We've got a container terminal that wants to stop running drivers and diesels between its quay cranes and its stacks. They need a driverless battery-electric container carrier, 40 a year. It takes 65 t: one 40 or 45 ft box, two 20s, or a single 20, all to ISO 668. The crane sets boxes straight down on it and lifts them off again. It can be 130 mm out sideways or lengthwise, and nobody is there to guide the box.

Lanes are 3.4 m wide for straight running, parking bays 17 m long, and the deck mustn't be above 2.6 m. It has to work equally well in both directions, turn inside a 12.5 m outer radius and shift across to the next lane without turning. We want 6.5 m/s laden, and a stop within 15 m from its top speed. Keep it under 34 t empty. The paving is level apart from 1% drainage falls, but it has settled, with 50 mm dips under a single wheel. Expect 40°C, rain and salt. It should cover 20 km laden on a charge and refill in half an hour. A bad battery has to be swapped within an hour. People do stray into the area, so it must stop for them, and one electrical fault can't defeat that. The transponders in the paving and the yard radio network stay.

The terminal's own mechanics will look after it, so wearing things must come off with ordinary tools. Price is middle of the market: it matters, but a dead vehicle under a crane costs them more. We have what any heavy-vehicle builder has: machining, welding, assembly, sheet and plate work, gear cutting and paint, with foundries, forges, moulders, extruders and heat treaters to call on.

The designer's answer:

**From 65 t to four wheels**

I put the empty vehicle at 29 t, so it weighs 94 t laden. On four wheels that is 94 × 9.81 / 4 = 230 kN each. Eight smaller wheels would halve this and lower the deck, but they double the steered knuckles, hubs and brakes, and a 2.6 m deck limit doesn't ask for them. I take four 18.00 R25 port tyres, 1,615 mm high and 500 wide, on axles 9 m apart.

Tyres that tall decide the frame. A full-width frame at axle height would leave them no room to steer. I use a narrow welded box above the axles, with its belly at 1,500 mm and the deck at 2,300. With a wheel at 36° and its axle rocked 3°, the tyre comes in to about 655 mm from the middle at belly height. The bottom flange ends at 590.

The box has two 10 mm webs, a 20 mm bottom flange and a 12 mm deck, all S355. A 65 t load spread over 12.19 m bends its middle with 319 kN × (4.5 − 3.05) m = 463 kNm. A hatch there leaves a section modulus of about 9.4 million mm³, so the payload puts 49 MPa in the deck. Eighteen diaphragms with manholes stand inside, most of them behind the outrigger ribs and over the axle mounts.

**Catching a box**

Eight outriggers carry guides that leave 2,480 mm between their roots and lean out to 2,740 at the top. A 2,438 mm box can therefore arrive 151 mm off. The guides are bolted on, with screwed plates of 450 HB wear steel, because these get scraped every day.

Lengthwise, fixed stops at the ends leave 14,200 mm for a 45 ft box. Shorter boxes need stops where a longer one must lie, so twelve sprung pins stand 140 mm above the deck and sink under any box that covers them. The outer four hold a 40 ft box. The inner four hold two 20s against the end stops, with 148 mm of error allowed each way. A single 20 sits in the middle, its corner castings on wear steel seats with ribs beneath. Left free it could slide in a hard stop, so the last four pins stand 151 mm beyond its ends. The wide outriggers fill the room beside the spine there, so these four stand inside it, on the webs' inner faces.

**Settled paving**

A stiff box on two fixed axles would lose wheel load in every dip. Both axles rock on 160 mm trunnions in spherical plain bearings, which also forgive some error in the welded pedestals. Rubber pads of 40 kN/mm, 420 mm off centre, take the roll. A 50 mm dip rocks each axle by 0.6°. That squeezes a pad by 4.45 mm, or 178 kN, and shifts 178 × 0.42 / 2.36 = 32 kN between the wheels. I estimate that the frame leans 0.9° in a laden curve; this needs testing.

**Drive, brakes and steering**

Rolling resistance at 1.5% is 13.8 kN, and a 1% fall adds 9.2. Hub motors without gearing would need almost 10 kNm each, inside a rim that also houses the brake. I use one 90 kW motor per axle, hung from the frame, with a cardan shaft, a 5:1 bevel drive with differential, and a 6:1 planetary stage in each hub. Peak force is 2 × 650 Nm × 30 / 0.8075 m = 48 kN. At 7.3 m/s the two motors' rated 180 kW still gives 24.6 kN.

The margins are thin in two bought units. The bevel drive sees 3,250 Nm at peak against 3,300, and each constant-velocity joint 1,625 against 1,700. So the inverters must be set to give no more than 650 Nm.

Each wheel has a 457 mm disc and two spring-applied calipers that oil holds off, so lost pressure stops the vehicle. They give 2 × 2 × 0.4 × 120 kN × 0.2 m = 38 kNm a wheel, or 190 kN in all, and 2.0 m/s².

A disc comes off only with its hub. A slotted nut would take a hook spanner, so a 14 mm plate with twelve M10 hexagon screws holds the hub on its spindle. They clamp with 12 × 40 = 480 kN, twice a laden wheel's load, and a shim under the plate sets the bearings' play. The screw heads end 5 mm short of the planet pins.

One double-rod cylinder per axle steers both wheels through twin track links. At 250 bar it pushes with 210 kN on arms of 300 mm. The inner wheel's effective lever shortens to about 170 mm at full lock, so turning the wheels laden at standstill is a test item; if they stick, it must roll as it steers. Steering the axles opposite ways turns the vehicle; steering them alike moves it across lanes.

The kingpins are short stubs, 100 mm thick, in lined bushes. The axle rests on the lower one through a bronze disc, at 230 kN / 7,000 mm² = 33 MPa.

**A battery that leaves sideways**

Half-hour charging points to lithium titanate. Twelve modules of 101 V and 145 Ah make 176 kWh at about 607 V. They sit in a steel pack between the axles, under the spine. Fixed boxes would be simpler, but a fault would then stop the vehicle for longer. The pack goes in from the side on lifting arms and is lowered onto four cones, which also closes its electrical and water connector. One lug locates it and a slotted one turns it true. The other two have 8 mm of play, since welded frames stray.

Four cabinets flank the pack bay, with power and control gear on the left, and cooling, hydraulics and the second inverter on the right. Their doors are framed aluminium leaves that lift off.

**Making forty a year**

Forty vehicles don't pay for press tools. Frame, pack and cabinets are mostly laser-cut plate, bent where that saves a weld, with sawn tube where a closed section helps. The axle beam is welded plate. Its drive seat is faced and bored on the flat floor before the sides go on, because afterwards it lies 387 mm deep in the beam; the jig then sets the yokes from that seat.

Hubs, planet drums, yokes and knuckles, 160 of each a year, are sand castings with drafted walls and machined seats. Spindles and ring hubs are forged in 42CrMo4. Sun shafts and planets are hobbed and case-hardened. I buy motors, gearboxes, cylinders, calipers, bearings, wheels and electronics.

**Cables, assembly and service**

Power and signal cables run in separate trays inside the spine and drop through lined slots in its belly. Hoses reach the axles in slack loops, and lined clips keep the brake hoses off shafts and tyres. Stop buttons, foam bumpers and laser scanners feed a two-channel safety relay. It cuts motor torque and drops the stop valves, and only a key resets it.

The frame is welded and painted first. Each axle is built on the bench, lifted under and bolted up at its trunnion blocks. Motors, wheels, cabinets and guides follow, and the pack goes in last. Brakes and hub gears can be reached with the wheel off.

**Check against the brief**

The model still lacks two things that this list calls for before release: the side scanners, and a safety rating for the end scanners.

- Payload and box sizes: met for room and, at 49 MPa against 355, for the spine's static strength; fatigue at the hatches' corners is still to be worked out. Except with a single 20, the corner castings hang clear of the outriggers, so the box's floor members bear on the deck; that needs a loading test. The tyres' rating for 23.5 t each at full speed is still to be confirmed; failing that, it needs stronger tyres.
- Crane error of 130 mm: met, 151 sideways and 148 lengthwise at the tightest. When a single 20 lands 130 mm off lengthwise, its castings miss the ribs, and two lie partly beside their wear seats. Bending of the 20 mm tops there must be worked out, and ribs added if needed.
- Lane of 3.4 m: met, 3.06 m over charging socket and door handles. At full lock the tyres swing out to 1.75 m from the middle.
- Bay and deck: met, 15.3 m of 17 and 2.3 m of 2.6.
- Both directions and lane shift: met, as both ends are alike and both axles steer, though the linkage sets an axle's two wheels up to 5° apart, which scrubs the tyres in a shift at full angle; shifts should keep to 20°, where it is about 1°.
- Turning: met, 11.3 m of 12.5 at the bumper's corner.
- Speed: met, 6.5 m/s; rolling takes 13.8 kN of the motors' rated 26.7. The motors allow 7.3, but the drive controller caps it.
- Stopping: 6.5² / (2 × 2.0) = 10.6 m once the brakes bite, which leaves 4.4 m, or 0.7 s, for them to build up; to be tested. From 7.3 m/s it would take 13.3 m and leave only 0.2 s, hence the cap.
- Empty mass: met at an estimated 29 t of 34; to be weighed.
- Falls of 1%: met. Laden it starts on 3.7% at most, so it can't serve ramps of 5%.
- Dips of 50 mm: met, all wheels stay loaded, as 32 kN shifts and even an empty vehicle's bear 71.
- Range: rolling takes 13.8 kN × 20 km = 77 kWh, leaving 99 for starts, losses and cooling; to be tested.
- Charging: 23 minutes at 750 A, if the charger and cells hold that to the end; to be tested.
- Battery swap, heat, rain and salt: to be tested. The chiller's 25 kW must first be set against the losses at 40°C.
- Stopping for people, and with one fault: missed along the sides. Two channels lead from the sensors to the stop valves; to be tested. The scanners and bumpers guard the ends, though the foam is deep enough only for a creep of 0.3 m/s, and nothing watches the long sides, which matters in a lane shift. Before release, safety scanners in the same stop circuit must cover both sides; their fields, and the speed of a lane shift, have to be worked out with the wheels at full lock. The end scanners must also be specified as safety-rated, with fields longer than the stop.
- Transponders and radio: an antenna and two radios at each end; to be tested in the yard.
- Service with ordinary tools: met for guides, wheels, calipers and doors, and for the brake discs, as the screws of a hub's retaining plate take a 16 mm socket. Missed for what is pressed in: the bushes of kingpins and shafts, the shaft seals and kingpin wipers, and the bearings of hubs, planets, trunnions and steering arms. Will the terminal accept a puller for these?
- Dead under a crane: a hand pump lets the brakes off, and each end has towing eyes; to be tested.
- Price: not costed.

design.py (build123d, millimetres) builds the pieces and their assembly, and ends with product, the parts list, where each made piece names the folder of its shop programs. Part 1 of 6:

FILE: design.py
"""Battery-electric port AGV for 65 t of containers. x runs across, y from front to rear, z up; the front end is the rear end turned about z."""

import functools
import math

from build123d import *


# ---------------------------------------------------------------- sizes: spine
HALF_W = 1490  # half the width over the side plates
SKIN, PLATE, BEND_R = 5, 8, 10  # folded skins, flat walls, inside radius of the skins' bends
EDGE_BREAK = 0.3  # on the cut edges that a hand meets
DECK_Z, DECK_T, DECK_X, DECK_Y = 2300, 12, 715, 7000
UNDER_DECK = DECK_Z - DECK_T
WEB_X, WEB_T, WEB_Y = 570, 10, 7100  # outer face, thickness, end
BELLY_Z, BELLY_T, BELLY_X = 1500, 20, 590  # the bottom flange
WEB_Z = BELLY_Z + BELLY_T
MANHOLE_W, MANHOLE_H, MANHOLE_Z = 860, 480, 1640
TRAY_X, TRAY_W, TRAY_H, TRAY_L, TRAY_T = 230, 220, 60, 3400, 3
SILL_W, SILL_T = 130, 12
HATCH_YS, HATCH_W, HATCH_L, HATCH_GAP = (-6420, -4410, -1865, 0, 1865, 4410, 6420), 980, 1240, 2
HAND_SLOT, HAND_SLOT_PITCH = (130, 40), (700, 730)
HATCH_SCREWS = [(x, y) for x in (-460, 460) for y in (-560, 560)]
DROP_YS, DROP, WAY_D = (2300, 3750, 6970), (380, 200), 50  # cable slots in the bottom flange, and round cable ways
NODE_SPOTS, NODE, NODE_BOLTS = [(-400, 3500), (330, 6950)], (220, 160, 90), [(-130, 0), (130, 0)]  # I/O nodes under it

# ---------------------------------------------------------------- sizes: ledges and sides
LEDGE_Z, LIP_Z, HUMP_Z = 1690, 1635, 1850
UNDER_LEDGE = LEDGE_Z - SKIN
HUMP_YS = (3200, 4025, 5125, 5950)
SIDE_IN = HALF_W - PLATE
SIDE_Y, SIDE_Z, NOTCH_Z = 6810, 375, 665
ARCH = [(6010, SIDE_Z), (5880, 520), (5860, 1520), (5100, 1750), (4110, 1750), (HUMP_YS[0], 1440)]
RUNG_Y, RUNG_ZS, RUNG_W, RUNG_H = 6420, (600, 900, 1200, 1500), 370, 155
GRIP, GRIP_X, GRIP_PITCH = (100, 30), 1420, 600  # hand slots in the ledge over the ladders
RECESS_Y, RECESS_Z, RECESS_W, RECESS_H, RECESS_DEEP = 6250, 1230, 400, 370, 260
BULKHEAD_Y, BULKHEAD_Z, PENDANT_WAY_X = 6700, 600, 1300
RIB_T = 10

# ---------------------------------------------------------------- sizes: ends
END_Y, END_Z = 7200, 560  # outer face and lower edge of the end wall
CORNER = (1340, 7220)
TOWER_TOP, TOWER_FOOT, TOWER_CREASE = (425, 7545), (650, 7350), (7490, 1940)  # x, y; x, y; y, z
VISOR_TOP, VISOR_LIP = (750, 7450, 1590), (490, 7595, 1280)
WING_ZS = (1320, 775)  # where the visor's wing meets the corner plate
LID_DROP = 4  # the visor's lid lies this far under its rim
STOP_Z, STOP_FRONT, STOP_REAR_Y = 2650, (430, 7350), 7290
WINDOW = [(325, 660), (325, 810), (275, 875), (140, 910), (0, 920)]  # the scanner's opening
SCANNER_Y, HOOD_X, HOOD_TIP, HOOD_ZS = 7270, 280, (140, 7550), (7170, 870, 740)
SCANNER_D, SCANNER_HEAD_ZS, SCANNER_TOP = 104, (668, 726), 796  # it hangs head down, and looks out between the tray and the lip of the hood
LAMP_L, LAMP_W, LAMP_H, LAMP_PITCH = 280, 30, 14, 250
LOW_LAMP, WING_LAMPS, WING_LAMP_DROP, LAMP_WAY = (860, 700), (185, 505), 60, (950, 1250)
SENSOR_XS, SENSOR_Z, AERIAL_WAY = (-480, 0, 480), 1770, (250, 1725)  # a range sensor between two radios, whose cables loop into the chin
STOP_BUTTON = (300, 1300)  # along the corner plate, height
EYE_X, EYE_Z, EYE_T, EYE_OUT = 1035, 660, 20, 65
BUMPER_Y, BUMPER_X, BUMPER_END, BUMPER_Z = 7650, 1210, (HALF_W, 7190), 520
BUMPER_H, BUMPER_D = 200, 100  # switching foam: it trips under 150 N and gives 65 more; from a creep of 0.3 m/s the laden vehicle stops in 58
CARRIER, BUMPER_CAP_T = (50, 150, 4), 3  # the tube behind the foam: depth, height, wall
MOUNT_X, MOUNT_PITCH, MOUNT_PLATE = 740, (110, 140), 10  # the feet of the bumper
BRACE_WAY = (7000, 1270)  # cables pass the braces here
ANTENNA_X, ANTENNA_YS, ANTENNA_Z, ANTENNA_H = 1070, (6450, 7080), 290, 100
HANGER_X, HANGER_W = 480, 220
HANGER_ARM, HANGER_BOLTS = (190, 60, 6), [(x, y) for x in (-50, 50) for y in (6620, 6950)]  # the channel that the antenna hangs under

# ---------------------------------------------------------------- sizes: outriggers, guides, stop pins
NARROW, WIDE = (5480, 560), (3025, 1050)  # middle and width
REACH, OUT_T, OUT_RIB, OUT_TIP_Z, OUT_ROOT_Z = 1430, 20, 12, 2200, 1900
LIMBER_D = 30  # half-round drains at the roots of the soffits
CASTING_Y = 2926  # ISO 668: a corner casting of a single 20 ft container, with a rib under it
DIAPHRAGM_YS = sorted([1000, CASTING_Y, 4210, 4790, 6750, *[y + s * (w - OUT_RIB) / 2 for y, w in (WIDE, NARROW) for s in (-1, 1)]])  # behind the ribs and over the pedestals
GUIDE_X, GUIDE_KNEE, GUIDE_TOP_X, GUIDE_Z = 1240, 2410, 1370, 2650
WEAR_T, BACK_T, BACK_R, GUIDE_BASE_T, CHEEK_T = 8, 15, 25, 15, 12
WEAR_W = 350  # three lie side by side on a wide guide
GUIDE_RIB_YS, SEAT_L = (-WEAR_W / 2, 0, WEAR_W / 2), 150  # a corner casting, 178 long, always meets the ramp over a rib; its seat in the outrigger
GUIDE_BOLT_X, GUIDE_BOLT_IN = 1290, (60, 190)  # far from the edge that a container tips the guide over; from each end
POST_YS, POST_X, POST_D, POST_RISE = (700, 6400), 745, 90, 140
MID_POST_Y, MID_POST_X = 3225, 2 * WEB_X - WEB_T - POST_X  # they hold a single 20 ft container, 6058 long; their boxes hang on the webs' inner faces
POST_W, POST_OUT, POST_Z, POST_FLOOR, POST_GUIDE_Z = 160, 805, 1875, 10, 2030
POST_SLOT, POST_BORE, POST_CROWN = (1950, 2212, 24), 50, 5
POST_FOOT = POST_Z + POST_FLOOR + POST_RISE
PROXIMITY_X, SWITCH_WAY_Z = 1000, 2130  # container switches in the wide outriggers

# ---------------------------------------------------------------- sizes: cabinets and power pack
CAB_Y, CAB_L, CAB_X, CAB_FACE, CAB_Z, CAB_TOP, CAB_T, FACE_T = 2400, 1520, 700, 1460, 320, 1630, 3, 6
CAB_BOLTS, CAB_SHIM = [(x, 1570) for x in (850, 1100, 1350)], 2
GASKET_W, GASKET_T, DOOR_GAP, DOOR_T, RAIL_T, DOOR_ZS = 15, 9.5, 6.7, 3, 2, (335, 1500)  # the foam is squeezed by 29%
DOOR, SHORT_DOOR = (-745, 745), (-200, 745)  # along the cabinet
LATCH_IN, LATCH_Z, OPENING_IN = 125, 500, 45
DOOR_TUBE, LATCH_LUG_T, LATCH_THREAD = (60, 30, 2), 20, 22  # the frame of a door bows 0.4 under its gasket; with it the door weighs 19 kg
PANEL_X, PANEL_T, PANEL_ZS = 750, 10, (380, 1360)  # mounting plate
VENT_Y, VENT_Z, VENT_X, DUCT = -270, 950, 1120, 500  # the right cabinets draw air through the floor and blow it out at the back
CAB_EARTH, EARTH_X, EARTH_Y, PACK_EARTH, BAY_EARTH = (-690, 1320), 480, -570, (100, 1150), (-270, 1560)  # earth screws in the cabinets, under the spine and in the pack
ENTRY, ENTRY_ZS, PORT_PITCH, PORT_H = (1220, 120), (1400, 1460), 60, 20  # cable transit and the units' sockets
SOCKET_AT, ISOLATOR_AT, RESET_AT, PILOTS_AT = (-450, 610), (-380, 950), (-600, 935), [(-440, 1130), (-440, 1240), (-440, 1470)]
BAY_Y = CAB_Y - CAB_L / 2
PACK_X, PACK_Y, PACK_Z, PACK_TOP, PACK_T, PACK_FACE_T = 1475, 1300, 325, 1320, 6, 3
PACK_IN = PACK_X - PACK_FACE_T - PACK_T
POCKET_YS, POCKET, POCKET_WALL, POCKET_Z = (-920, -370, 370, 920), 120, 6, 520
PACK_FLOOR = POCKET_Z + POCKET / 2 + RIB_T
PACK_FACE_BOLTS = [(-1180, 1200), (1180, 1200), (-640, POCKET_Z), (640, POCKET_Z)]
LID_LINE, LID_GASKET, LID_GAP, SPACER_D, LID_BEAM = (1435, 1255), (40, 9.5), 7, 14, (40, 60, 3)  # the line of the lid's screws; its foam, which spacers let them squeeze by 26%
LID_HOLE_D, LID_BOLT = 8.5, (6, 16, 6.6, 14.2, 1.1)  # room for what the pack's rim strays, covered by DIN 6921 flange bolts: thread, length, head, flange, its edge
PACK_LID_SCREWS = [(k * LID_LINE[0] / 3, s * LID_LINE[1]) for k in range(-3, 4) for s in (-1, 1)] + [(s * LID_LINE[0], k * LID_LINE[1] / 5) for k in (-3, -1, 1, 3) for s in (-1, 1)]
BEARER_Y, BEARER_Z, BEARER_X, CONE_AT, LUG_T = 1335, 1060, 1460, (1410, 1385), 25
MODULE, MODULE_X, MODULE_PITCH, MODULE_FOOT, TERMINAL = (1000, 380, 440), 830, 410, 525, (-420, 100)
UNIT_FEET = [(x, y) for x in (-190, 190) for y in (500, 800)]  # the pack's disconnect unit
PLUG_Y, PLUG_H, PLUG_W, PLUG_POLE_X, PLUG_WATER_X = 1450, 70, 320, 50, 115  # the pack's connector, with two dry-break water couplings
WATER_STUB, PACK_VENT_YS, PACK_VENT_D = (400, 100), (0, -650), 120  # the modules' cold plates; burst vents that blow down through the pack's floor
LUG_PLAY = 8  # one lug locates the pack and one, slotted, turns it; the others let the weldments stray so far

# ---------------------------------------------------------------- sizes: axles, from the axle's centre; the motor lies toward -y
AXLE_Y, TYRE_D, TYRE_W, RIM_D, TRACK = 4500, 1615, 500, 635, 2360
AXLE_Z = TYRE_D / 2
ROCK = 3  # degrees each way
CASE_X, CASE_Y, CASE_T, CASE_TOP, CASE_WALL, CASE_END_T = 570, 215, 35, 220, 20, 30
CASE_FLOOR, KEEL, FLOOR_LAP = -187, -420, 85  # the floor runs on under the yokes, and takes their pull of 360 kN at 50 MPa
CASE_UNDER = CASE_FLOOR - CASE_WALL
CASE_IN = CASE_Y - CASE_T
CASE_DRAIN_D, CASE_DRAINS = 20, [(-300, 0), (300, 0)]  # in the floor
COVER, COVER_SCREWS = (500, 410), [(x, y) for x in (-225, 225) for y in (-170, 0, 170)]
DRIVE_X, DRIVE_FEET = 165, [(x, y) for x in (-120, 120) for y in (-100, 100)]
DRIVE_SEAT, DRIVE_DOWELS, PIN_D, PIN_L = (300, 260, 20), [(-120, 0), (120, 0)], 16, 40  # the dowels of final drive and brake discs
DRIVE_Z = CASE_FLOOR + DRIVE_SEAT[2]
PIVOT_BEARING = (160, 230, 105, 80, 200)  # GE 160, which aligns itself: bore, outside, inner ring, outer ring, ball
TRUNNION_D, TRUNNION_BORE, COLLAR_T, BLOCK_T = PIVOT_BEARING[0], 120, 15, 100
PIVOT_Y = CASE_Y + COLLAR_T + PIVOT_BEARING[2] / 2
BLOCK_Y = PIVOT_Y - PIVOT_BEARING[3] / 2  # inner face of a trunnion block
BLOCK_R, BLOCK_X, BLOCK_TOP, BLOCK_EAR, BLOCK_BOLTS = 150, 275, 150, 55, (-245, -185, 185, 245)
BLOCK_HOLDING = [(-125, 120), (125, 120), (-95, -95), (95, -95)]
PEDESTAL_T, PEDESTAL_FOOT_T, PEDESTAL_GUSSET_X, TIE_T = 25, 40, 180, 12
SPRING_X, SPRING, SPRING_H, SPRING_PLATE = 420, (180, 280), 120, 20  # 40 kN/mm: laden, the frame rolls 0.9 degrees on its axles in a curve and 2.2 on a slope of 10
SPRING_BOLTS, SPRING_RIB_XS = [(0, -165), (0, 165)], (SPRING_X - 45, SPRING_X + 45)
MOTOR_Y, MOTOR_D, MOTOR_L, CRADLE_T, MOTOR_FLANGE = -1450, 420, 560, 25, 70  # its face; the output flange stands out from it
CRADLE_BOLTS = [(x, MOTOR_Y + y) for x in (-330, 330) for y in (-220, -90)]
VALVE_AT, VALVE_BOLTS = (400, -1000), [(0, -190), (0, 190)]
SHAFT_FLANGE_D, SHAFT_FLANGE_T, SHAFT_PCD, SHAFT_PILOT, CARDAN_D = 170, 18, 135, (90, 3), 98
HOSE_CLIP, LEAD_CLIP = (19, 27, 20), (6, 12, 15)  # DIN 3016 lined clips, round a brake hose with its sensor leads and round one lead: eye, outside, width
CLIP_REACH, LEAD_CLIP_REACH, CLIP_T, CLIP_THREAD = 25, 15, 2, 18  # from their eyes to their screws; their tabs; the threads' depth
CLIP_X, CLIP_Y, CLIP_Z = 250, -665, 635  # two under the spine keep the leads off the cardan shaft, one on each edge of a pedestal off the tyre
LEAD_CLIP_Y = 122  # on the knuckle's top, it keeps the speed sensor's lead out of the constant-velocity joint
KING_X, LOCK = 860, 36  # kingpin from the middle; the inner wheel's steering angle
ARM_PIN, ARM_T, LINK_T, LINK_R, LINK_PIN_D = (-30, -300), 40, 20, 42, 40
EYE_BEARING = (LINK_PIN_D, 62, 40, 22, 53)  # GEEW 40
CYLINDER_Y, CYLINDER_BORE, CYLINDER_D, CYLINDER_HALF, ROD_D, ROD_HALF, PISTON = -305, 125, 150, 265, 70, 515, 70
CYLINDER_FOOT_X, CYLINDER_FOOT_W, CYLINDER_BOLT_ZS = 225, 70, (-150, -385)
ROD_END, EYE_SHANK, EYE_THREAD, EYE_NUT_T = 78, (52, 132), 48, 18  # from the middle of a rod eye; half a turn of its M48 x 1.5 sets 0.14 degrees of toe

# ---------------------------------------------------------------- sizes: wheel ends, measured outward from the kingpin
DRAFT = math.tan(math.radians(1.5))
FORGE_DRAFT, FORGE_STOCK, FORGE_RIM, FORGE_R = math.tan(math.radians(5)), 2.5, 4, 5  # the blanks of spindle and ring hub; their stock on faces, and at the parting
YOKE_BACK, YOKE_WEB, YOKE_GAP, YOKE_Z, YOKE_R, YOKE_W = KING_X - CASE_X - CASE_END_T, 70, 84, 180, 86, 135
YOKE_CAST_Z, YOKE_LAND_Z, YOKE_LAND = 189, -CASE_FLOOR, 100  # the lugs are thicker at their roots
KNUCKLE_FACE, KNUCKLE_WEB, KNUCKLE_GAP, KNUCKLE_Z, KNUCKLE_R, KNUCKLE_W, KNUCKLE_ROUND = 168, 70, 183, 255, 105, 225, 292  # 130 MPa in the lower lug under a laden wheel, 110 in the web
KING_BUSH, KING_WIPER, KING_SEAT_Z, THRUST_T = (105, 50), (115, 7), 118, 5  # outside and length; a laden wheel puts 50 MPa on the bushes and 30 on the thrust disc, which bear 140
KINGPIN_D, KINGPIN_HEAD, KINGPIN_HEAD_T, KINGPIN_PCD, SHIM_T = 100, 175, 20, 138, 1  # the lower pin's screws carry the wheel's load, 230 kN
DOWEL_D, DOWEL_L, DOWELS = 25, 60, [(95, -65), (95, 65)]  # they carry the steering torque
DOWEL_SEAT, PIN_SEAT = DOWEL_D - 0.04, PIN_D - 0.04  # a dowel is pressed into one piece, and slides in the other
DOWEL_SLIP, PIN_SLIP, DOWEL_POSITION = DOWEL_D + 0.06, PIN_D + 0.1, 0.04  # the holes of steering arm and brake disc, so that a spare goes on; the zone that each hole's axis lies in
NIPPLE_D, GREASE_X = 10, -217  # M10 x 1; the grease way to the yoke's bush
KING_WAY_X, KING_THREAD, KING_CROSS_D, KING_CROSS_SINK = 32, 15, 6, 9  # a kingpin's nipple stands beside the sensor's magnet; the depth of both threads; the cross hole to its bush
ARM_Z = -KNUCKLE_Z - ARM_T / 2
ARM_BOLTS = [(u, s * y) for u, y in ((60, 100), (102, 116)) for s in (-1, 1)]
CALIPER_BOLTS = [(s * y, z) for y, z in ((165, 200), (200, 165)) for s in (-1, 1)]
CALIPER_TAPS = CALIPER_BOLTS + [(y, -z) for y, z in CALIPER_BOLTS]
KINGPIN_THREAD, ARM_THREAD, CALIPER_THREAD, DISC_THREAD = 40, 36, 31, 26  # depths
KINGPIN_SINK_D = 19
HUB_BEARING = (150, 225, 59, 59, 46)  # 33030, C 457 kN and C0 865: bore, outside, width, inner ring, outer ring
KING_SEAT, HUB_SEAT, SPINDLE_SEAT = KING_BUSH[0] - 0.07, HUB_BEARING[1] - 0.07, HUB_BEARING[0] - 0.07  # bushes and cups are pressed in, the hub's cones slide on
SPINDLE_PILOT, SPINDLE_FLANGE_D, SPINDLE_FLANGE_T, SPINDLE_PCD, SPINDLE_BORE, SEAL_SEAT = 140, 250, 38, 206, 72, 170
HUB_IN, INNER_BEARING, OUTER_BEARING, HUB_OUT, HUB_D, HUB_WAIST = 212, 226, 434, 424, 322, 196  # hub's inner face; backs of the inner rings; outer face; barrel
FLANGE_AT, FLANGE_T, FLANGE_D, STUD_PCD, STUDS, HUB_PILOT = 362, 33, 475, 425, 24, 318  # a socket of 75 fits between wheel nuts and drum
DISC_D, DISC_T, DISC_BORE, DISC_PCD, DISC_SPIGOT = 457, 24, 256, 290, 4
SPEED_SENSOR_Y = DISC_PCD / 2  # it counts the heads of the disc's screws
DRUM_FLANGE_T, DRUM_D, DRUM_FLOOR, DRUM_END, WHEEL_DISC_T = 17, 346, 554, 596, 16
CAP_D, CAP_T, OIL_PLUG_PCD, O_RING = 224, 8, 274, (HUB_PILOT, 5)
GEAR_M, SUN, PLANET, BACKLASH = 3, 18, 36, 0.2
SHAFT_SPLINE, RING_SPLINE, SPLINE_SHIFT, SPLINE_ROOT, SPLINE_PLAY = 18, 38, 0.8, 0.25, 0.08  # involute splines JIS D 2001, 60 x 18 x 3 and 120 x 38 x 3, with flanks of 20 degrees
RING = SUN + 2 * PLANET
ORBIT = GEAR_M * (SUN + PLANET) / 2
GEAR_AT, GEAR_W, RING_D, RING_HUB_T, RING_TEETH_W = 488, 60, 296, 22, 16
RETAINER, RETAINER_SHIM, RETAINER_PCD, RETAINER_THREAD = (68, 146, 14), (68, 110, 1), 90, 24  # the plate that holds a hub on, and its shim: inside, outside, thickness; its screws end 5 short of the planet pins
RING_CLIP = (278, 2.65, 2.5, 266)  # a flat snap ring in a groove through the ring's teeth: groove and its width, thickness, inside
PLANET_PIN_D, PLANET_SHANK, NEEDLE_D, NEEDLE_SEAT, NEEDLE_W, PLANET_FLOAT = 58, 52, 72, 71.95, 40, 0.6  # RNA 6910
SUN_SEAL_D, SUN_SEAL_W, TIGHT = 80, 10, 0.09  # TIGHT: what bushes and planet pins are pressed in with
JOINT_IN, JOINT_OUT, JOINT_BALL = 155, 143, 62  # the constant-velocity joint, from its centre
SPLINE_L, SHAFT_D, NECK_D, NECK_L, NECK_R, SHAFT_BUSH_L, END_FLOAT = 60, 62, 45, 40, 6, 50, 0.3  # the necks let the hob run out
JOINT_PLUNGE, SHAFT_PLUNGE, SHAFT_SHIM_T = 2, 4, 1.5  # room in the splines for what hubs and weldments stray; the shim that fills it
HUB_RATIO, FINAL_RATIO = 1 + RING / SUN, 5

HOLDING_D, HOLDING_SINK_D, HOLDING_SINK = 6.6, 16, 8  # holes by which large pieces are screwed to the mill's plate
CLEAR = {3: 3.4, 4: 4.5, 5: 5.5, 6: 6.6, 8: 9, 10: 11, 12: 13.5, 16: 17.5, 20: 22, 24: 26}  # ISO 273 holes
PITCH = {3: 0.5, 4: 0.7, 5: 0.8, 6: 1, 8: 1.25, 10: 1.5, 12: 1.75, 16: 2, 20: 2.5, 24: 3}
UP = (Align.CENTER, Align.CENTER, Align.MIN)
DOWN = (Align.CENTER, Align.CENTER, Align.MAX)
ACROSS = Plane((0, 0, 0), (1, 0, 0), (0, -1, 0))  # a sketch in x and z
ALONG = Plane.YZ  # a sketch in y and z


# ---------------------------------------------------------------- features
def outline(points, mode=Mode.ADD):
    return Polygon(*points, align=None, mode=mode)


def symmetric(half):
    """A closed outline from its right half."""
    return [*half, *[(-u, v) for u, v in reversed(half) if u]]


def span(u0, u1, v0, v1, r=0, mode=Mode.ADD):
    with Locations(((u0 + u1) / 2, (v0 + v1) / 2)):
        RectangleRounded(u1 - u0, v1 - v0, r, mode=mode) if r else Rectangle(u1 - u0, v1 - v0, mode=mode)


def block(x0, x1, y0, y1, z0, z1, mode=Mode.ADD):
    with Locations(((x0 + x1) / 2, (y0 + y1) / 2, (z0 + z1) / 2)):
        Box(x1 - x0, y1 - y0, z1 - z0, mode=mode)


def rod(d, z0, z1, plane=Plane.XY, spots=((0, 0),), mode=Mode.ADD):
    with Locations(*[plane * Pos(u, v, z0) for u, v in spots]):
        Cylinder(d / 2, z1 - z0, align=UP, mode=mode)


def bore(d, z0, z1, plane=Plane.XY, spots=((0, 0),)):
    rod(d, z0, z1, plane, spots, Mode.SUBTRACT)


def holes(d, spots):
    with Locations(*spots):
        Circle(d / 2, mode=Mode.SUBTRACT)


def tap(d, depth, plane, spots):
    """Blind threads down from the plane, drilled three pitches deeper."""
    bore(d, -depth, 0, plane, spots)
    bore(d - PITCH[d], -depth - 3 * PITCH[d], 0, plane, spots)


def countersink(d, depth, plane, spots):
    with Locations(*[plane * Pos(*spot) for spot in spots]):
        CounterSinkHole(CLEAR[d] / 2, 1.12 * d + 0.05, depth, 90)


def blind_holes(d, depth, face, spots):
    """They end in the point of a plain drill of 118 degrees."""
    bore(d, -depth, depth, face, spots)
    with Locations(*[face * Pos(u, v, -depth) for u, v in spots]):
        Cone(0, d / 2, d / 2 / math.tan(math.radians(59)), align=DOWN, mode=Mode.SUBTRACT)


def holding_holes(face, spots, depth, sink_d=HOLDING_SINK_D):
    bore(HOLDING_D, -depth, 0, face, spots)
    blind_holes(sink_d, HOLDING_SINK, face, spots)


def broken(blank, t):
    """A plate of thickness t with its cut edges chamfered on both sides."""
    with BuildPart() as part:
        add(blank)
        through = lambda edge: abs(edge.length - t) < 1e-3
        cuts = [face for face in part.faces() if any(map(through, face.edges()))]
        chamfer([edge for face in cuts for edge in face.edges() if not through(edge) and not edge.is_closed], EDGE_BREAK)
    return part.part


def circle(pcd, n, start=0):
    return [(pcd / 2 * math.cos(a), pcd / 2 * math.sin(a)) for a in (math.radians(start + 360 * k / n) for k in range(n))]


def half_section(points):
    """What a turned piece is revolved from: (diameter, z) round its section."""
    return ACROSS * Face(Wire.make_polygon([(d / 2, z) for d, z in points]))


def bent_section(points, t, r, plane):
    """Sheet of thickness t on the left of the line through the points, bent with inside radius r."""
    points = [Vector(*p) for p in points]
    lefts = [Vector(0, 0, 1).cross(b - a).normalized() for a, b in zip(points, points[1:])]
    sides = []
    for off in (0, t):
        at, edges = points[0] + lefts[0] * off, []
        for p, m, n in zip(points[1:], lefts, lefts[1:]):
            reach = r + t if m.cross(n).Z > 0 else -r
            centre = p + (m + n) * (reach / (1 + m.dot(n)))
            arc = [centre + way * (off - reach) for way in (m, (m + n).normalized(), n)]
            edges += [Edge.make_line(at, arc[0]), Edge.make_three_point_arc(*arc)]
            at = arc[2]
        sides += [*edges, Edge.make_line(at, points[-1] + lefts[-1] * off)]
    ends = [Edge.make_line(p, p + n * t) for p, n in ((points[0], lefts[0]), (points[-1], lefts[-1]))]
    return plane * Face(Wire(sides + ends))


def facing(points, inside):
    """The plane of a facet, looking away from a point inside."""
    a, b, c = (Vector(*p) for p in points[:3])
    normal = (b - a).cross(c - a).normalized()
    return Plane(a, z_dir=normal if normal.dot(a - Vector(*inside)) > 0 else -normal)


def clipped(points, origin, normal):
    """The part of a facet that lies behind a plane."""
    kept = []
    for a, b in zip(points, points[1:] + points[:1]):
        da, db = (a - origin).dot(normal), (b - origin).dot(normal)
        kept += [a] * (da < 1e-6) + ([a + (b - a) * (da / (da - db))] if min(da, db) < -1e-6 and max(da, db) > 1e-6 else [])
    return kept


def fold(facets, inside, stops, t=SKIN, r=BEND_R):
    """One sheet folded along the edges that its facets (outer faces, in a row) share, and cut back to butt against the planes in stops."""
    normals = [facing(f, inside).z_dir for f in facets]
    flats = [[Vector(*p) for p in f] for f in facets]
    for stop in stops:
        flats = [clipped(f, stop.origin + stop.z_dir * min(0, t * n.dot(stop.z_dir)), stop.z_dir) for f, n in zip(flats, normals)]
    whole = list(flats)
    for k, (m, n) in enumerate(zip(normals, normals[1:])):
        axis = m.cross(n).normalized()
        ridge = Vector(*next(p for p in facets[k] if p in facets[k + 1]))
        centre = ridge - (m + n) * ((r + t) / (1 + m.dot(n)))
        reach = []
        for i, way in ((k, axis.cross(m)), (k + 1, n.cross(axis))):
            flats[i] = clipped(flats[i], centre, way)
            reach += [[(p - centre).dot(axis) for p in f if abs((p - on).dot(way)) < 1e-3] for f, on in ((flats[i], centre), (whole[i], ridge))]
        a, b = max(map(min, reach)), min(map(max, reach))
        revolve(Face(Wire.make_polygon([centre + axis * s + m * q for s, q in ((a, r), (b, r), (b, r + t), (a, r + t))])), Axis(centre, axis), m.get_angle(n))
    for flat, n in zip(flats, normals):
        extrude(Face(Wire.make_polygon(flat)), t, dir=-n)


def other_hand(facet):
    return [(-x, y, z) for x, y, z in facet]


def on(plane, x=None, y=None, z=None):
    """The point of a plane that has the two coordinates given."""
    known = [x, y, z]
    k = known.index(None)
    known[k] = 0
    known[k] = (plane.origin - Vector(*known)).dot(plane.z_dir) / tuple(plane.z_dir)[k]
    return tuple(known)


def teeth(n, thin=BACKLASH / 2, addendum=1.0, dedendum=1.25):
    """Outline of an involute gear with a tooth on +x."""
    pitch, involute = GEAR_M * n / 2, lambda a: math.tan(a) - a
    base, tip, root = pitch * math.cos(math.radians(20)), pitch + addendum * GEAR_M, pitch - dedendum * GEAR_M
    half = lambda r: (math.pi * GEAR_M / 2 - thin) / (2 * pitch) + involute(math.radians(20)) - involute(math.acos(min(1, base / r)))
    low, edges = max(base, root), []
    for k in range(n):
        at = lambda r, a: (r * math.cos(a + 2 * math.pi * k / n), r * math.sin(a + 2 * math.pi * k / n))
        for s in (-1, 1):
            edges.append(Edge.make_three_point_arc(*[at(r, s * half(r)) for r in (low, (low + tip) / 2, tip)]))
            edges += [Edge.make_line(at(root, s * half(low)), at(low, s * half(low)))] if root < low else []
        edges.append(Edge.make_three_point_arc(at(tip, -half(tip)), at(tip, 0), at(tip, half(tip))))
        edges.append(Edge.make_three_point_arc(at(root, half(low)), at(root, math.pi / n), at(root, 2 * math.pi / n - half(low))))
    return Face(Wire(edges))


SPLINE_WIDER = 2 * SPLINE_SHIFT * GEAR_M * math.tan(math.radians(20))  # what the shift adds to a tooth


def spline(n, z0, z1):
    """Cuts the gaps of a JIS D 2001 shaft."""
    extrude(Plane.XY.offset(z0) * (Face(Wire.make_circle(GEAR_M * (n / 2 + 3))) - teeth(n, SPLINE_PLAY / 2 - SPLINE_WIDER, 1.2, SPLINE_ROOT)), z1 - z0, dir=(0, 0, 1), mode=Mode.SUBTRACT)


def spline_hub(n):
    """The hole of a JIS D 2001 hub."""
    return teeth(n, -SPLINE_PLAY / 2 - SPLINE_WIDER, 1.0, 0)


def socket(z0, z1, n=SHAFT_SPLINE):
    extrude(Plane.XY.offset(z0) * spline_hub(n), z1 - z0, dir=(0, 0, 1), mode=Mode.SUBTRACT)


# ---------------------------------------------------------------- the planes of an end housing
CORE = (0, 6500, 1200)  # a point inside the housing
CORNER_FACE = facing([(HALF_W, SIDE_Y, 0), (*CORNER, 0), (*CORNER, 1)], CORE)
CORNER_WAY = (Vector(*CORNER) - Vector(HALF_W, SIDE_Y)).normalized()
WING_FACE = facing([VISOR_TOP, VISOR_LIP, (1300, 7315, WING_ZS[1])], CORE)
TOWER_SIDE = facing([(*TOWER_TOP, UNDER_DECK), (WEB_X, WEB_Y, UNDER_DECK), (*TOWER_FOOT, LEDGE_Z)], CORE)
CREASE = on(TOWER_SIDE, y=TOWER_CREASE[0], z=TOWER_CREASE[1])
CHIN = [CREASE, (*TOWER_FOOT, LEDGE_Z), *other_hand([(*TOWER_FOOT, LEDGE_Z), CREASE])]
CHIN_FACE = facing(CHIN, (0, 7000, 1900))
STOP_SIDE = facing([(*TOWER_TOP, DECK_Z), (WEB_X, WEB_Y, DECK_Z), (*STOP_FRONT, STOP_Z)], (0, 7300, 2400))
RAMP_TOP = on(STOP_SIDE, y=STOP_REAR_Y, z=STOP_Z)
RAMP_FACE = facing([(0, WEB_Y, DECK_Z), (1, WEB_Y, DECK_Z), RAMP_TOP], (0, 7400, 2350))


def floor_at(z):
    return Plane((0, 0, z), z_dir=(0, 0, -1))


def mirrored(plane):
    return plane, Plane((-plane.origin.X, plane.origin.Y, plane.origin.Z), z_dir=(-plane.z_dir.X, plane.z_dir.Y, plane.z_dir.Z))


def wing_tip(z):
    """Where the visor's wing meets the corner plate at this height."""
    start = Vector(HALF_W, SIDE_Y, z)
    return tuple(start + CORNER_WAY * ((WING_FACE.origin - start).dot(WING_FACE.z_dir) / CORNER_WAY.dot(WING_FACE.z_dir)))


CORNER_INSIDE = CORNER_FACE.offset(-SKIN)
WING_DOWN = (Vector(wing_tip(WING_ZS[0])) - Vector(VISOR_TOP)).normalized()
WING_LAMP_AT = [Plane(Vector(VISOR_TOP) + WING_DOWN * s + WING_FACE.z_dir.cross(WING_DOWN) * WING_LAMP_DROP, WING_DOWN, WING_FACE.z_dir) for s in WING_LAMPS]
WING_LAMP_AT += [Plane(mirrored(p)[1].origin, (WING_DOWN.X, -WING_DOWN.Y, -WING_DOWN.Z), mirrored(p)[1].z_dir) for p in WING_LAMP_AT]
LOW_LAMP_AT = [Plane((s * LOW_LAMP[0], END_Y, LOW_LAMP[1]), (1, 0, 0), (0, 1, 0)) for s in (1, -1)]
LAMP_SCREWS = [(-LAMP_PITCH / 2, 0), (LAMP_PITCH / 2, 0)]
SENSOR_AT = [Plane(on(CHIN_FACE, x=x, z=SENSOR_Z), (1, 0, 0), CHIN_FACE.z_dir) for x in SENSOR_XS]
SENSOR_SCREWS = [(-45, -30), (45, -30)]
AERIAL_WAYS = [Plane(on(CHIN_FACE, x=s * AERIAL_WAY[0], z=AERIAL_WAY[1]), (1, 0, 0), CHIN_FACE.z_dir) for s in (-1, 1)]
GROMMET_D = 25
POSTS = [s * y for y in POST_YS for s in (1, -1)]
MID_POSTS = [MID_POST_Y, -MID_POST_Y]


# ---------------------------------------------------------------- spine
def turned_copies(spots):
    """Holes about the rear axle, and the same about the front axle."""
    return [(s * x, s * (AXLE_Y + y)) for s in (1, -1) for x, y in spots]


FRAME_EARTHS = [(s * EARTH_X, s * (y + EARTH_Y)) for s in (1, -1) for y in (CAB_Y, -CAB_Y)] + [BAY_EARTH]


def make_bottom_flange():
    with BuildPart() as part:
        with BuildSketch(Plane.XY.offset(BELLY_Z)):
            Rectangle(2 * BELLY_X, 2 * (END_Y - PLATE))
            with Locations(*[(0, s * y) for y in DROP_YS for s in (-1, 1)]):
                SlotOverall(*DROP, rotation=90, mode=Mode.SUBTRACT)
            holes(20, turned_copies(CRADLE_BOLTS))
            holes(12, turned_copies([(VALVE_AT[0] + x, VALVE_AT[1] + y) for x, y in VALVE_BOLTS]))
            holes(8, turned_copies([(x + u, y - AXLE_Y) for x, y in NODE_SPOTS for u, _ in NODE_BOLTS]))
            holes(8, FRAME_EARTHS)
            holes(8, turned_copies([(s * CLIP_X, CLIP_Y + CLIP_REACH) for s in (-1, 1)]))
        extrude(amount=BELLY_T)
    return part.part


def make_web():
    with BuildPart() as part:
        with BuildSketch(ALONG.offset(WEB_X - WEB_T)):
            span(-WEB_Y, WEB_Y, WEB_Z, UNDER_DECK)
            holes(WAY_D, [(s * WIDE[0], SWITCH_WAY_Z) for s in (-1, 1)])  # cable ways into the wide outriggers
        extrude(amount=WEB_T)
    return part.part


def make_diaphragm():
    x, top = WEB_X - WEB_T, UNDER_DECK - SILL_T
    with BuildPart() as part:
        with BuildSketch(ACROSS):
            outline(symmetric([(x - 15, WEB_Z), (x, WEB_Z + 15), (x, top - 15), (x - 15, top)]))
            span(-MANHOLE_W / 2, MANHOLE_W / 2, MANHOLE_Z, MANHOLE_Z + MANHOLE_H, 60, Mode.SUBTRACT)
        extrude(amount=PLATE / 2, both=True)
    return part.part


def make_cable_tray():
    with BuildPart() as part:
        extrude(bent_section([(-TRAY_W / 2, TRAY_H), (-TRAY_W / 2, 0), (TRAY_W / 2, 0), (TRAY_W / 2, TRAY_H)], TRAY_T, 6, ACROSS), TRAY_L / 2 - 2, both=True)
    return part.part


def make_sill():
    with BuildPart() as part:
        with BuildSketch(Plane.XY.offset(UNDER_DECK - SILL_T)):
            span(WEB_X - WEB_T - SILL_W, WEB_X - WEB_T, -WEB_Y, WEB_Y)
            for y in MID_POSTS:  # room for the pin boxes inside the spine
                span(WEB_X - WEB_T - SILL_W - 1, MID_POST_X + POST_OUT - POST_X, y - POST_W / 2, y + POST_W / 2, 0, Mode.SUBTRACT)
            holes(10, [(x, y + at) for at in HATCH_YS for x, y in HATCH_SCREWS if x > 0])
        extrude(amount=SILL_T)
    return part.part


def deck_blank():
    half = [(TOWER_TOP[0], -TOWER_TOP[1]), (WEB_X, -WEB_Y), (DECK_X, -DECK_Y), (DECK_X, DECK_Y), (WEB_X, WEB_Y), TOWER_TOP]
    with BuildPart() as part:
        with BuildSketch(Plane.XY.offset(UNDER_DECK)):
            outline(symmetric(half))
            with Locations(*[(0, y) for y in HATCH_YS]):
                RectangleRounded(HATCH_W, HATCH_L, 20, mode=Mode.SUBTRACT)
            with Locations(*[(s * POST_X, y) for s in (-1, 1) for y in POSTS], *[(s * MID_POST_X, y) for s in (-1, 1) for y in MID_POSTS]):
                Rectangle(2 * (POST_OUT - POST_X), POST_W, mode=Mode.SUBTRACT)
        extrude(amount=DECK_T)
    return part.part


def make_deck():
    return broken(deck_blank(), DECK_T)


def hatch_cover_blank():
    with BuildPart() as part:
        with BuildSketch():
            RectangleRounded(HATCH_W - 2 * HATCH_GAP, HATCH_L - 2 * HATCH_GAP, 20)
            with GridLocations(*HAND_SLOT_PITCH, 2, 2):
                SlotOverall(*HAND_SLOT, rotation=90, mode=Mode.SUBTRACT)
        extrude(amount=-DECK_T)
        countersink(10, DECK_T, Plane.XY, HATCH_SCREWS)
    return part.part


def make_hatch_cover():
    return broken(hatch_cover_blank(), DECK_T)


# ---------------------------------------------------------------- ledges and sides
def middle_ledge_blank():
    with BuildPart() as part:
        extrude(bent_section([(HALF_W, LIP_Z), (HALF_W, LEDGE_Z), (WEB_X, LEDGE_Z)], SKIN, BEND_R, ACROSS), HUMP_YS[0], both=True)
    return part.part


def make_middle_ledge():
    return broken(middle_ledge_blank(), SKIN)


HUMP = list(zip(HUMP_YS, (LEDGE_Z, HUMP_Z, HUMP_Z, LEDGE_Z)))
HUMP_MIDDLE = (HUMP_YS[0] + HUMP_YS[-1]) / 2


def make_wheel_hump():
    with BuildPart() as part:
        extrude(bent_section([(y - HUMP_MIDDLE, z) for y, z in HUMP[::-1]], SKIN, BEND_R, ALONG.offset(WEB_X)), SIDE_IN - WEB_X, dir=(1, 0, 0))
    return part.part


def make_ledge_rib():
    with BuildPart() as part:
        with BuildSketch(ACROSS):
            outline([(WEB_X, WEB_Z), (SIDE_IN, WEB_Z), (SIDE_IN, UNDER_LEDGE - 20), (SIDE_IN - 20, UNDER_LEDGE), (WEB_X, UNDER_LEDGE)])
            holes(10, CAB_BOLTS)
        extrude(amount=RIB_T / 2, both=True)
    return part.part


def cross_wall(half_width, bottom):
    """A wall across the vehicle under the ledges, notched for the spine."""
    outline(symmetric([(half_width, bottom), (half_width, UNDER_LEDGE), (BELLY_X + 1, UNDER_LEDGE), (BELLY_X + 1, BELLY_Z)]))


def make_bay_wall():
    with BuildPart() as part:
        with BuildSketch(ACROSS):
            cross_wall(BEARER_X, CAB_Z + 10)
            holes(10, [(s * x, z) for s in (-1, 1) for x, z in CAB_BOLTS])
            span(-450, 450, 450, 950, 100, Mode.SUBTRACT)
            span(-300, 300, BEARER_Z + 12, 1400, 60, Mode.SUBTRACT)  # the pack's cables pass here
        extrude(amount=RIB_T / 2, both=True)
    return part.part


def make_bulkhead():
    with BuildPart() as part:
        with BuildSketch(ACROSS):
            cross_wall(SIDE_IN, BULKHEAD_Z)
            span(-500, 500, 750, 1350, 100, Mode.SUBTRACT)
            holes(WAY_D, [(s * PENDANT_WAY_X, RECESS_Z) for s in (-1, 1)])
        extrude(amount=SKIN / 2, both=True)
    return part.part


def side_outline():
    outline([*HUMP, (SIDE_Y, LEDGE_Z), (SIDE_Y, SIDE_Z), *ARCH])


def ladder_side_plate_blank():
    with BuildPart() as part:
        with BuildSketch(ALONG):
            side_outline()
            with Locations(*[(RUNG_Y, z) for z in RUNG_ZS]):
                RectangleRounded(RUNG_W, RUNG_H, 20, mode=Mode.SUBTRACT)
        extrude(amount=PLATE / 2, both=True)
    return part.part


def make_ladder_side_plate():
    return broken(ladder_side_plate_blank(), PLATE)


def recess_side_plate_blank():
    with BuildPart() as part:
        with BuildSketch(ALONG):
            side_outline()
            with Locations((RECESS_Y, RECESS_Z)):
                RectangleRounded(RECESS_W, RECESS_H, 10, mode=Mode.SUBTRACT)
        extrude(amount=PLATE / 2, both=True)
    return part.part


def make_recess_side_plate():
    return broken(recess_side_plate_blank(), PLATE)


def make_recess_pan():
    """Floor, back and roof of the recess for the hand pendant's socket; its open side lies at x = 0."""
    h = RECESS_H / 2 + CAB_T
    with BuildPart() as part:
        extrude(bent_section([(0, h), (-RECESS_DEEP, h), (-RECESS_DEEP, -h), (0, -h)], CAB_T, 5, ACROSS), RECESS_W / 2, both=True)
        bore(22.3, -RECESS_DEEP, 0, ALONG)
    return part.part


def make_recess_wall():
    with BuildPart() as part:
        with BuildSketch(ACROSS):
            span(-RECESS_DEEP - 5, 0, -RECESS_H / 2 - 8, RECESS_H / 2 + 8)
        extrude(amount=CAB_T / 2, both=True)
    return part.part


# ---------------------------------------------------------------- end housings
CORNER_START = SKIN * abs(CORNER_WAY.X / CORNER_WAY.Y)  # its inner edge butts against the side plate
MOUNT_BOLTS = [(u * MOUNT_PITCH[0] / 2, v * MOUNT_PITCH[1] / 2) for u in (-1, 1) for v in (-1, 1)]
MOUNTS = [(s * MOUNT_X + u, BUMPER_Z + v) for s in (1, -1) for u, v in MOUNT_BOLTS]
EAR_Z, FOOT_W = BUMPER_Z - BUMPER_H / 2, MOUNT_PITCH[0] + 50
STAY_Z, STAY_W, STAY_T = 965, 25, 3  # the strip that holds up the scanner's hood


def make_corner_plate():
    along = lambda p: (Vector(*p) - Vector(HALF_W, SIDE_Y)).dot(CORNER_WAY)
    with BuildPart() as part:
        with BuildSketch(ALONG):
            outline([(CORNER_START, NOTCH_Z), *[(along(wing_tip(z)) + 2 * SKIN, z) for z in WING_ZS[::-1]], (along(CORNER), LEDGE_Z), (CORNER_START, LEDGE_Z)])
            holes(22.3, [STOP_BUTTON])
        extrude(amount=SKIN / 2, both=True)
    return part.part


def make_end_wall():
    x, ear = on(CORNER_INSIDE, y=END_Y, z=0)[0], FOOT_W / 2 + 5
    with BuildPart() as part:
        with BuildSketch(ACROSS.offset(-END_Y)):
            outline(symmetric([(MOUNT_X - ear, END_Z), (MOUNT_X - ear, EAR_Z), (MOUNT_X + ear, EAR_Z), (MOUNT_X + ear, END_Z), (x - 180, END_Z), (x, WING_ZS[1]), (x, UNDER_LEDGE)]))
            outline(symmetric(WINDOW), Mode.SUBTRACT)
            holes(CLEAR[16], MOUNTS)
            holes(6, [(0, STAY_Z)])
            holes(WAY_D, [(s * LAMP_WAY[0], LAMP_WAY[1]) for s in (-1, 1)])  # cable ways to the visor's lamps
        extrude(amount=PLATE)
        for plane in LOW_LAMP_AT:
            bore(5, -PLATE, 0, plane, LAMP_SCREWS)
            bore(14, -PLATE, 0, plane)
    return part.part


def make_end_brace():
    # one stands in line behind each towing eye and each foot of the bumper
    back, front = BULKHEAD_Y + SKIN / 2, END_Y - PLATE
    with BuildPart() as part:
        with BuildSketch(ALONG):
            outline([(back, BULKHEAD_Z), (front - 60, EAR_Z), (front, EAR_Z), (front, UNDER_LEDGE), (back, UNDER_LEDGE)])
            with Locations(BRACE_WAY):
                RectangleRounded(160, 200, 60, mode=Mode.SUBTRACT)
        extrude(amount=PLATE / 2, both=True)
    return part.part


def make_end_deck():
    inner = lambda y: on(CORNER_INSIDE, y=y, z=0)[:2]
    turn = on(CORNER_INSIDE, x=SIDE_IN, z=0)[:2]
    with BuildPart() as part:
        with BuildSketch(Plane.XY.offset(UNDER_LEDGE)):
            outline(symmetric([(WEB_X, WEB_Y), (WEB_X, HUMP_YS[-1]), (SIDE_IN, HUMP_YS[-1]), (SIDE_IN, turn[1]), inner(CORNER[1]), TOWER_FOOT]))
            with Locations((0, RUNG_Y)), GridLocations(2 * GRIP_X, GRIP_PITCH, 2, 2):
                SlotOverall(*GRIP, mode=Mode.SUBTRACT)
        extrude(amount=SKIN)
    return part.part


LID_Z, LID_FALL = VISOR_TOP[2] - LID_DROP, WING_DOWN.Z / WING_DOWN.X


def make_visor():
    wing = [VISOR_TOP, VISOR_LIP, wing_tip(WING_ZS[1]), wing_tip(WING_ZS[0])]
    with BuildPart() as part:
        fold([wing, [VISOR_TOP, VISOR_LIP, *other_hand([VISOR_LIP, VISOR_TOP])], other_hand(wing)], CORE, mirrored(CORNER_INSIDE))
        for plane in WING_LAMP_AT:
            bore(5, -SKIN, 0, plane, LAMP_SCREWS)
            bore(14, -SKIN, 0, plane)
    return part.part


def make_visor_lid():
    x, y = VISOR_TOP[:2]
    ridge, tip = [(x, END_Y, LID_Z), (x, y, LID_Z)], LID_Z + (HALF_W - x) * LID_FALL
    slope = [*ridge, (HALF_W, y, tip), (HALF_W, END_Y, tip)]
    nose = facing([VISOR_TOP, VISOR_LIP, *other_hand([VISOR_LIP])], CORE)
    with BuildPart() as part:
        fold([slope, ridge + other_hand(ridge[::-1]), other_hand(slope)], CORE, [*mirrored(CORNER_INSIDE), *mirrored(WING_FACE.offset(-SKIN)), nose.offset(-SKIN)])
    return part.part


def make_brow():
    way = (Vector(*CORNER) - Vector(*TOWER_FOOT)) / (CORNER[0] - TOWER_FOOT[0])
    knee = Vector(*TOWER_FOOT) + way * (VISOR_TOP[0] + 1 - TOWER_FOOT[0])
    edge = [(*TOWER_FOOT, LID_Z), (*TOWER_FOOT, UNDER_LEDGE)]
    cheek = [*edge, (*CORNER, UNDER_LEDGE), (*CORNER, LID_Z + (CORNER[0] - knee.X) * LID_FALL), (knee.X, knee.Y, LID_Z)]
    with BuildPart() as part:
        fold([cheek, edge + other_hand(edge[::-1]), other_hand(cheek)], CORE, mirrored(CORNER_INSIDE))
    return part.part


def make_tower():
    top, rear, foot = (*TOWER_TOP, UNDER_DECK), (WEB_X, WEB_Y, UNDER_DECK), (*TOWER_FOOT, LEDGE_Z)
    side, back = [top, rear, foot, CREASE], [rear, foot, (WEB_X, WEB_Y, LEDGE_Z)]
    stops = [Plane.XY.offset(UNDER_DECK), floor_at(LEDGE_Z), CHIN_FACE.offset(-SKIN), ACROSS.offset(-WEB_Y)]
    with BuildPart() as part:
        fold([back, side, [top, CREASE, *other_hand([CREASE, top])], other_hand(side), other_hand(back)], (0, 7200, 1900), stops)
    return part.part


def make_tower_chin():
    with BuildPart() as part:
        fold([CHIN], (0, 7000, 1900), [floor_at(LEDGE_Z)])
        for plane in SENSOR_AT:
            bore(5, -SKIN, 0, plane, SENSOR_SCREWS)
        bore(14, -SKIN, 0, SENSOR_AT[1])
        for plane in AERIAL_WAYS:
            bore(GROMMET_D, -SKIN, 0, plane)
    return part.part


def make_end_stop_shell():
    low, high = (*TOWER_TOP, DECK_Z), (*STOP_FRONT, STOP_Z)
    side = [low, high, RAMP_TOP, (WEB_X, WEB_Y, DECK_Z)]
    relief = Plane(RAMP_TOP, z_dir=RAMP_FACE.z_dir + Vector(0, 0, 1)).offset(-2 * DECK_T - 2)  # clears the ramp's bend
    with BuildPart() as part:
        fold([side, [low, high, *other_hand([high, low])], other_hand(side)], (0, 7330, 2400), [floor_at(DECK_Z), Plane.XY.offset(STOP_Z - DECK_T), RAMP_FACE.offset(-DECK_T), relief], PLATE, 20)
    return part.part


def make_end_stop_ramp():
    ridge = [RAMP_TOP, *other_hand([RAMP_TOP])]
    lip = (STOP_FRONT[0], STOP_FRONT[1] + 15, STOP_Z)
    with BuildPart() as part:
        fold([[*ridge, (-WEB_X, WEB_Y, DECK_Z), (WEB_X, WEB_Y, DECK_Z)], [*ridge, *other_hand([lip]), lip]], (0, 7330, 2400), [floor_at(DECK_Z)], DECK_T, 36)
        bore(45, -DECK_T, 0, Plane(on(RAMP_FACE, x=0, z=2460), (1, 0, 0), RAMP_FACE.z_dir), [(-350, 0), (350, 0)])
    return part.part


def make_towing_eye():
    with BuildPart() as part:
        with BuildSketch(ALONG):
            outline([(0, -95), (EYE_OUT, -55), (EYE_OUT, 55), (0, 95)])
            with Locations((EYE_OUT, 0)):
                Circle(55)
                Circle(22, mode=Mode.SUBTRACT)
        extrude(amount=EYE_T / 2, both=True)
    return part.part


# ---------------------------------------------------------------- bumper, scanner, antenna
WING_WAY = Vector(*BUMPER_END) - Vector(BUMPER_X, BUMPER_Y)
WING_TURN = -math.degrees(math.atan2(WING_WAY.Y, WING_WAY.X))
WING_L = round(WING_WAY.length)
MITRE = math.tan(math.radians(WING_TURN / 2))  # what a mitre takes from the length, for each mm of depth
CARRIER_BACK = BUMPER_D + CARRIER[0]
BUMPER_ARM = (70, 5, BUMPER_Y - CARRIER_BACK - END_Y - MOUNT_PLATE)  # side, wall, length
BAR_SCREWS, WING_SCREWS, SCREW_WAY_D = [(x, z) for x in (-1000, -350, 350, 1000) for z in (-45, 45)], [(x, 0) for x in (200, 470)], 20  # they hold the foam's base rail from inside the tube
BAR_PLAN = symmetric([(BUMPER_X - 2 * BUMPER_D * MITRE, -2 * BUMPER_D), (BUMPER_X, 0)])


def box_tube(w, h, wall):
    """Section of an EN 10219 tube."""
    RectangleRounded(w, h, 2 * wall)
    RectangleRounded(w - 2 * wall, h - 2 * wall, wall, mode=Mode.SUBTRACT)


def wing_plan(length):
    return [(2 * BUMPER_D * MITRE, -2 * BUMPER_D), (length, -2 * BUMPER_D), (length, 0), (0, 0)]


def mitred(section, plan):
    with BuildPart() as part:
        extrude(ALONG * section, HALF_W, both=True)
        with BuildSketch():
            outline(plan)
        extrude(amount=BUMPER_H, both=True, mode=Mode.INTERSECT)
    return part.part


def carrier_tube(plan, spots):
    with BuildSketch() as section:
        with Locations((-BUMPER_D - CARRIER[0] / 2, 0)):
            box_tube(*CARRIER)
    with BuildPart() as part:
        add(mitred(section.sketch, plan))
        bore(CLEAR[8], BUMPER_D, CARRIER_BACK, ACROSS, spots)
        bore(SCREW_WAY_D, CARRIER_BACK - CARRIER[2], CARRIER_BACK, ACROSS, spots)
    return part.part

def switching_foam(plan, spots):
    with BuildSketch() as section:
        span(-BUMPER_D, 0, -BUMPER_H / 2, BUMPER_H / 2)
        fillet(section.vertices().group_by(Axis.X)[-1], 12)
    with BuildPart() as part:
        add(mitred(section.sketch, plan))
        bore(8, BUMPER_D - 14, BUMPER_D, ACROSS, spots)
    return part.part


def make_bumper_bar():
    return carrier_tube(BAR_PLAN, BAR_SCREWS)


def make_bumper_wing():
    return carrier_tube(wing_plan(WING_L - BUMPER_CAP_T), WING_SCREWS)


def make_bumper_cap():
    with BuildPart() as part:
        with BuildSketch(ALONG):
            span(2 - CARRIER_BACK, -BUMPER_D - 2, 2 - CARRIER[1] / 2, CARRIER[1] / 2 - 2, 6)
        extrude(amount=BUMPER_CAP_T)
    return part.part


def make_bumper_arm():
    with BuildPart() as part:
        with BuildSketch():
            box_tube(BUMPER_ARM[0], BUMPER_ARM[0], BUMPER_ARM[1])
        extrude(amount=BUMPER_ARM[2])
    return part.part


def make_bumper_foot():
    with BuildPart() as part:
        with BuildSketch():
            RectangleRounded(FOOT_W, BUMPER_H, 15)
            holes(CLEAR[16], MOUNT_BOLTS)
        extrude(amount=MOUNT_PLATE)
    return part.part


TRAY_Z, HOOD_T, SCANNER_WAY = WINDOW[0][1], 5, (130, 760)
TRAY_SCREWS, SCANNER_SCREWS = [(-200, END_Y - 80), (200, END_Y - 80)], [(x, z) for x in (-35, 35) for z in (742, 780)]
HOOD_SLOPE = Plane((0, HOOD_TIP[1] + 20, HOOD_ZS[2] - 6), (1, 0, 0), (0, HOOD_ZS[1] - HOOD_ZS[2] + 6, HOOD_TIP[1] + 20 - HOOD_ZS[0]))  # from the lip, y runs up it the negative way
STAY_FOOT = (-225, -300, -260)  # along the slope: the tip of the stay, its heel and its screw


def make_scanner_shelf():
    with BuildPart() as part:
        with BuildSketch(Plane.XY.offset(TRAY_Z)):
            span(-HOOD_X, HOOD_X, END_Y - 130, END_Y - PLATE)
            holes(8, TRAY_SCREWS)
        extrude(amount=-RIB_T)
    return part.part


def make_scanner_tray():
    with BuildPart() as part:
        with BuildSketch(Plane.XY.offset(TRAY_Z)):
            outline(symmetric([(HOOD_X, END_Y - 120), (HOOD_X, 7330), (240, 7440), (HOOD_TIP[0], HOOD_TIP[1] - 30)]))
            holes(CLEAR[8], TRAY_SCREWS)
        extrude(amount=HOOD_T)
    return part.part


def make_scanner_hood():
    back, high, low = HOOD_ZS
    with BuildPart() as part:
        extrude(bent_section([(HOOD_TIP[1] + 20, low - 6), (back, high), (back, TRAY_Z + HOOD_T)], HOOD_T, BEND_R, ALONG), HOOD_X - 10, both=True)
        with BuildSketch(HOOD_SLOPE):
            for s in (-1, 1):
                outline([(s * HOOD_TIP[0], 0), (s * 235, -100), (s * (HOOD_X - 10), -220), (s * HOOD_X, -220), (s * HOOD_X, 0)])
        extrude(amount=-HOOD_T, mode=Mode.SUBTRACT)
        bore(GROMMET_D, -back - HOOD_T, -back, ACROSS, [SCANNER_WAY])  # cable way
        bore(CLEAR[6], -back - HOOD_T, -back, ACROSS, SCANNER_SCREWS)
        bore(6, -HOOD_T, 0, HOOD_SLOPE, [(0, STAY_FOOT[2])])
    return part.part
